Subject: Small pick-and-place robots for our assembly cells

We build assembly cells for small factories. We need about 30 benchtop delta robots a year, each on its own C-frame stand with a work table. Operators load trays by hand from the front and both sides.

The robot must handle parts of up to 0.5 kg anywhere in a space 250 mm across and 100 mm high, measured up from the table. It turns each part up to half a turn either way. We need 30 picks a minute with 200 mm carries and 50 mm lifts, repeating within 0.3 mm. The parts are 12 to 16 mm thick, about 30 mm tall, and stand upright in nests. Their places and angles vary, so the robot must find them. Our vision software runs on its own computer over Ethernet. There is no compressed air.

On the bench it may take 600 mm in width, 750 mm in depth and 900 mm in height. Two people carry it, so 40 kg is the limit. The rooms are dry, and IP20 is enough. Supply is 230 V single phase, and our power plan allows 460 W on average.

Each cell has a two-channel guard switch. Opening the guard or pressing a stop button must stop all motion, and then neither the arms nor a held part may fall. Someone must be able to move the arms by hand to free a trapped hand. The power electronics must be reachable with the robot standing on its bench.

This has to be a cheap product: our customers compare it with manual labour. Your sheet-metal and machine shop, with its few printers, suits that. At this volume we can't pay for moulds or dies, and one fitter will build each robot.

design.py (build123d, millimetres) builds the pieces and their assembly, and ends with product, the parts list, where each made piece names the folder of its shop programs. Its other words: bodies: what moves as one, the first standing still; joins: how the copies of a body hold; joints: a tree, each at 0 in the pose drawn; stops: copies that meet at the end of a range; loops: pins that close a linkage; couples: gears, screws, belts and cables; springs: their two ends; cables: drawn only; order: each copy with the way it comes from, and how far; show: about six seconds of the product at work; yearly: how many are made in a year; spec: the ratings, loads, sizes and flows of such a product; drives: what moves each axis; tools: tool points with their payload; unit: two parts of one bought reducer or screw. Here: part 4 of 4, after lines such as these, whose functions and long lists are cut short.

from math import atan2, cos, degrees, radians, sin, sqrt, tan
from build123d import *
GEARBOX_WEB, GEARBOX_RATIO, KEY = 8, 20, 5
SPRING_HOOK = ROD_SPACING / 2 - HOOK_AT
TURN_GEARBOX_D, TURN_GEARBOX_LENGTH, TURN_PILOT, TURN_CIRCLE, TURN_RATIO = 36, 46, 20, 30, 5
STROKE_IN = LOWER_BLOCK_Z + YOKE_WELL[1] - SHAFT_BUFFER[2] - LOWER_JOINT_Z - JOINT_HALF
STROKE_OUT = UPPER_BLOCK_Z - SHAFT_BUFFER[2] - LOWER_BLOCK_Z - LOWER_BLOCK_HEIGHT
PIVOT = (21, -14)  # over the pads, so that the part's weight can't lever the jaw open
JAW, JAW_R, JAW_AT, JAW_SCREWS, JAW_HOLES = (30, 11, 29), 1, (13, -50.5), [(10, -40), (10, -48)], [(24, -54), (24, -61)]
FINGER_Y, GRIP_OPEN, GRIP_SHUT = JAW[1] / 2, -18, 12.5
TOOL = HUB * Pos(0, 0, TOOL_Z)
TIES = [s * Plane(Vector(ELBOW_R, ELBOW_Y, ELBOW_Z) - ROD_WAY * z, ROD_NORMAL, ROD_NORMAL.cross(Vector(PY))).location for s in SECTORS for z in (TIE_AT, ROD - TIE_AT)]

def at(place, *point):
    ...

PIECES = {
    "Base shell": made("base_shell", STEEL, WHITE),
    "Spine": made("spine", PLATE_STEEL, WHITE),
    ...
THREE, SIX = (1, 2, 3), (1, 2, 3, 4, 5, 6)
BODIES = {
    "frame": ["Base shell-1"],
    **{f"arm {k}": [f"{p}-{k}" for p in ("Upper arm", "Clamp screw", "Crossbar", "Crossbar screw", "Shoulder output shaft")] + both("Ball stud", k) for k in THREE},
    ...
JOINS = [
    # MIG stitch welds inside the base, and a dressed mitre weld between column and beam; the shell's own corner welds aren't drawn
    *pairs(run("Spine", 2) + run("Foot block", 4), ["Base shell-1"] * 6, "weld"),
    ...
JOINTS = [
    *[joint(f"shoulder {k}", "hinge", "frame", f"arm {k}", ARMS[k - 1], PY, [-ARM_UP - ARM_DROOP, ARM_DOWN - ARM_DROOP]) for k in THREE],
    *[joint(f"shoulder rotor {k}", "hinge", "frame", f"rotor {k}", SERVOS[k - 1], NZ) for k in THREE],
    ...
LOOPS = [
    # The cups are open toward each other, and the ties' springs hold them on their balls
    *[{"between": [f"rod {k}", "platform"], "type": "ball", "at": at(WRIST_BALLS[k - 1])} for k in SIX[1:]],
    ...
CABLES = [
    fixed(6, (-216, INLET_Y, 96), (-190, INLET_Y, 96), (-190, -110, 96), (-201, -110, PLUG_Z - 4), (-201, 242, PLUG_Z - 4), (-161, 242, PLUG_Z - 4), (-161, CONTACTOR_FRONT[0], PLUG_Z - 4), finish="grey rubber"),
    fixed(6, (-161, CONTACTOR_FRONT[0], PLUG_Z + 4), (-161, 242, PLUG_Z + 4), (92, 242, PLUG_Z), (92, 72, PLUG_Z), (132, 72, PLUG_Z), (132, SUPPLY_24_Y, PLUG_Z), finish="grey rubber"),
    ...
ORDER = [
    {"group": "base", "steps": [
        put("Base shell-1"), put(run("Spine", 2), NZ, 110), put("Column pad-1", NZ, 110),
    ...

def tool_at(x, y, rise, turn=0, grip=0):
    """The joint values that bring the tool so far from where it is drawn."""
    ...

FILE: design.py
product = {
    "name": "Benchtop delta robot on a C-frame stand",
    "yearly": 30,
    "pieces": PIECES,
    "bodies": BODIES,
    "joins": JOINS,
    "joints": JOINTS,
    "loops": LOOPS,
    "couples": [
        *[{"follows": f"shoulder rotor {k}", "drive": f"shoulder {k}", "ratio": GEARBOX_RATIO, "between": [f"Shoulder sun shaft-{k}", f"Shoulder output shaft-{k}"], "unit": True} for k in THREE],
        {"follows": "axis 4 rotor", "drive": "axis 4", "ratio": TURN_RATIO, "between": ["Turn sun shaft-1", "Turn output shaft-1"], "unit": True},
    ],
    "stops": [
        {"joint": "telescope", "at": -STROKE_IN, "between": ["Lower block-1", "Shaft buffer-2"]},
        {"joint": "telescope", "at": STROKE_OUT, "between": ["Lower block-1", "Shaft buffer-1"]},
    ],
    "springs": [{"copy": f"Spring-{k}", "from": [f"tie {k}", at(TIES[k - 1], 0, -SPRING_HOOK, 0)], "to": [f"tie {k}", at(TIES[k - 1], 0, SPRING_HOOK, 0)]} for k in SIX],
    "drives": [
        *[{"joint": f"shoulder {k}", "by": [f"Shoulder stator-{k}", f"Shoulder rotor-{k}"], "rated": 6, "peak": 12, "speed": 400, "brake": True} for k in THREE],
        {"joint": "axis 4", "by": ["Turn stator-1", "Turn rotor-1"], "rated": 0.7, "peak": 2, "speed": 720, "brake": False},
        # At its rated torque the pads press with 1200 / (50.5 + 4 x 0.6) = 23 N, and carry 27 N at a friction of 0.6: 0.5 kg at 4.5 g.
        # Its worm locks itself: the motor rests while a part is carried, and the part stays held through a stop
        {"joint": "grip", "by": ["Grip gear head-1", "Grip output-1"], "rated": 1.2, "peak": 1.8, "speed": 150, "brake": True},
    ],
    "tools": [{"on": "Finger bar-1", "at": at(TOOL, 10, 0, PIVOT[1] + JAW_AT[1]), "payload_kg": 0.5}],
    "cables": CABLES,
    "order": ORDER,
    # Two picks across the working cylinder, 250 by 100: open, go down, grip, lift, carry and turn, set down
    "show": [
        {"move": tool_at(120, 20, 40, 90, GRIP_OPEN), "seconds": 0.6},
        {"move": tool_at(120, 20, -28, 90, GRIP_OPEN), "seconds": 0.4},
        {"move": tool_at(120, 20, -28, 90, 4), "seconds": 0.2},
        {"move": tool_at(60, 10, 62, 60, 4), "seconds": 0.5},
        {"move": tool_at(-110, 50, 40, -100, 4), "seconds": 0.7},
        {"move": tool_at(-110, 50, -28, -100, 4), "seconds": 0.4},
        {"move": tool_at(-110, 50, -28, -100, GRIP_OPEN), "seconds": 0.2},
        {"move": tool_at(0, -120, 45, 0, GRIP_OPEN), "seconds": 0.6},
        {"move": tool_at(0, -120, -28, 0, GRIP_OPEN), "seconds": 0.4},
        {"move": tool_at(0, -120, -28, 0, 4), "seconds": 0.2},
        {"move": tool_at(0, 0, 62, 45, 4), "seconds": 0.5},
        {"move": tool_at(0, 120, -28, 90, 4), "seconds": 0.6},
        {"move": tool_at(0, 120, -28, 90, GRIP_OPEN), "seconds": 0.2},
        {"move": tool_at(0, 0, 0), "seconds": 0.6},
    ],
    "spec": {"grams": 39400, "volts": 230, "watts": 460, "ip": 20},
}
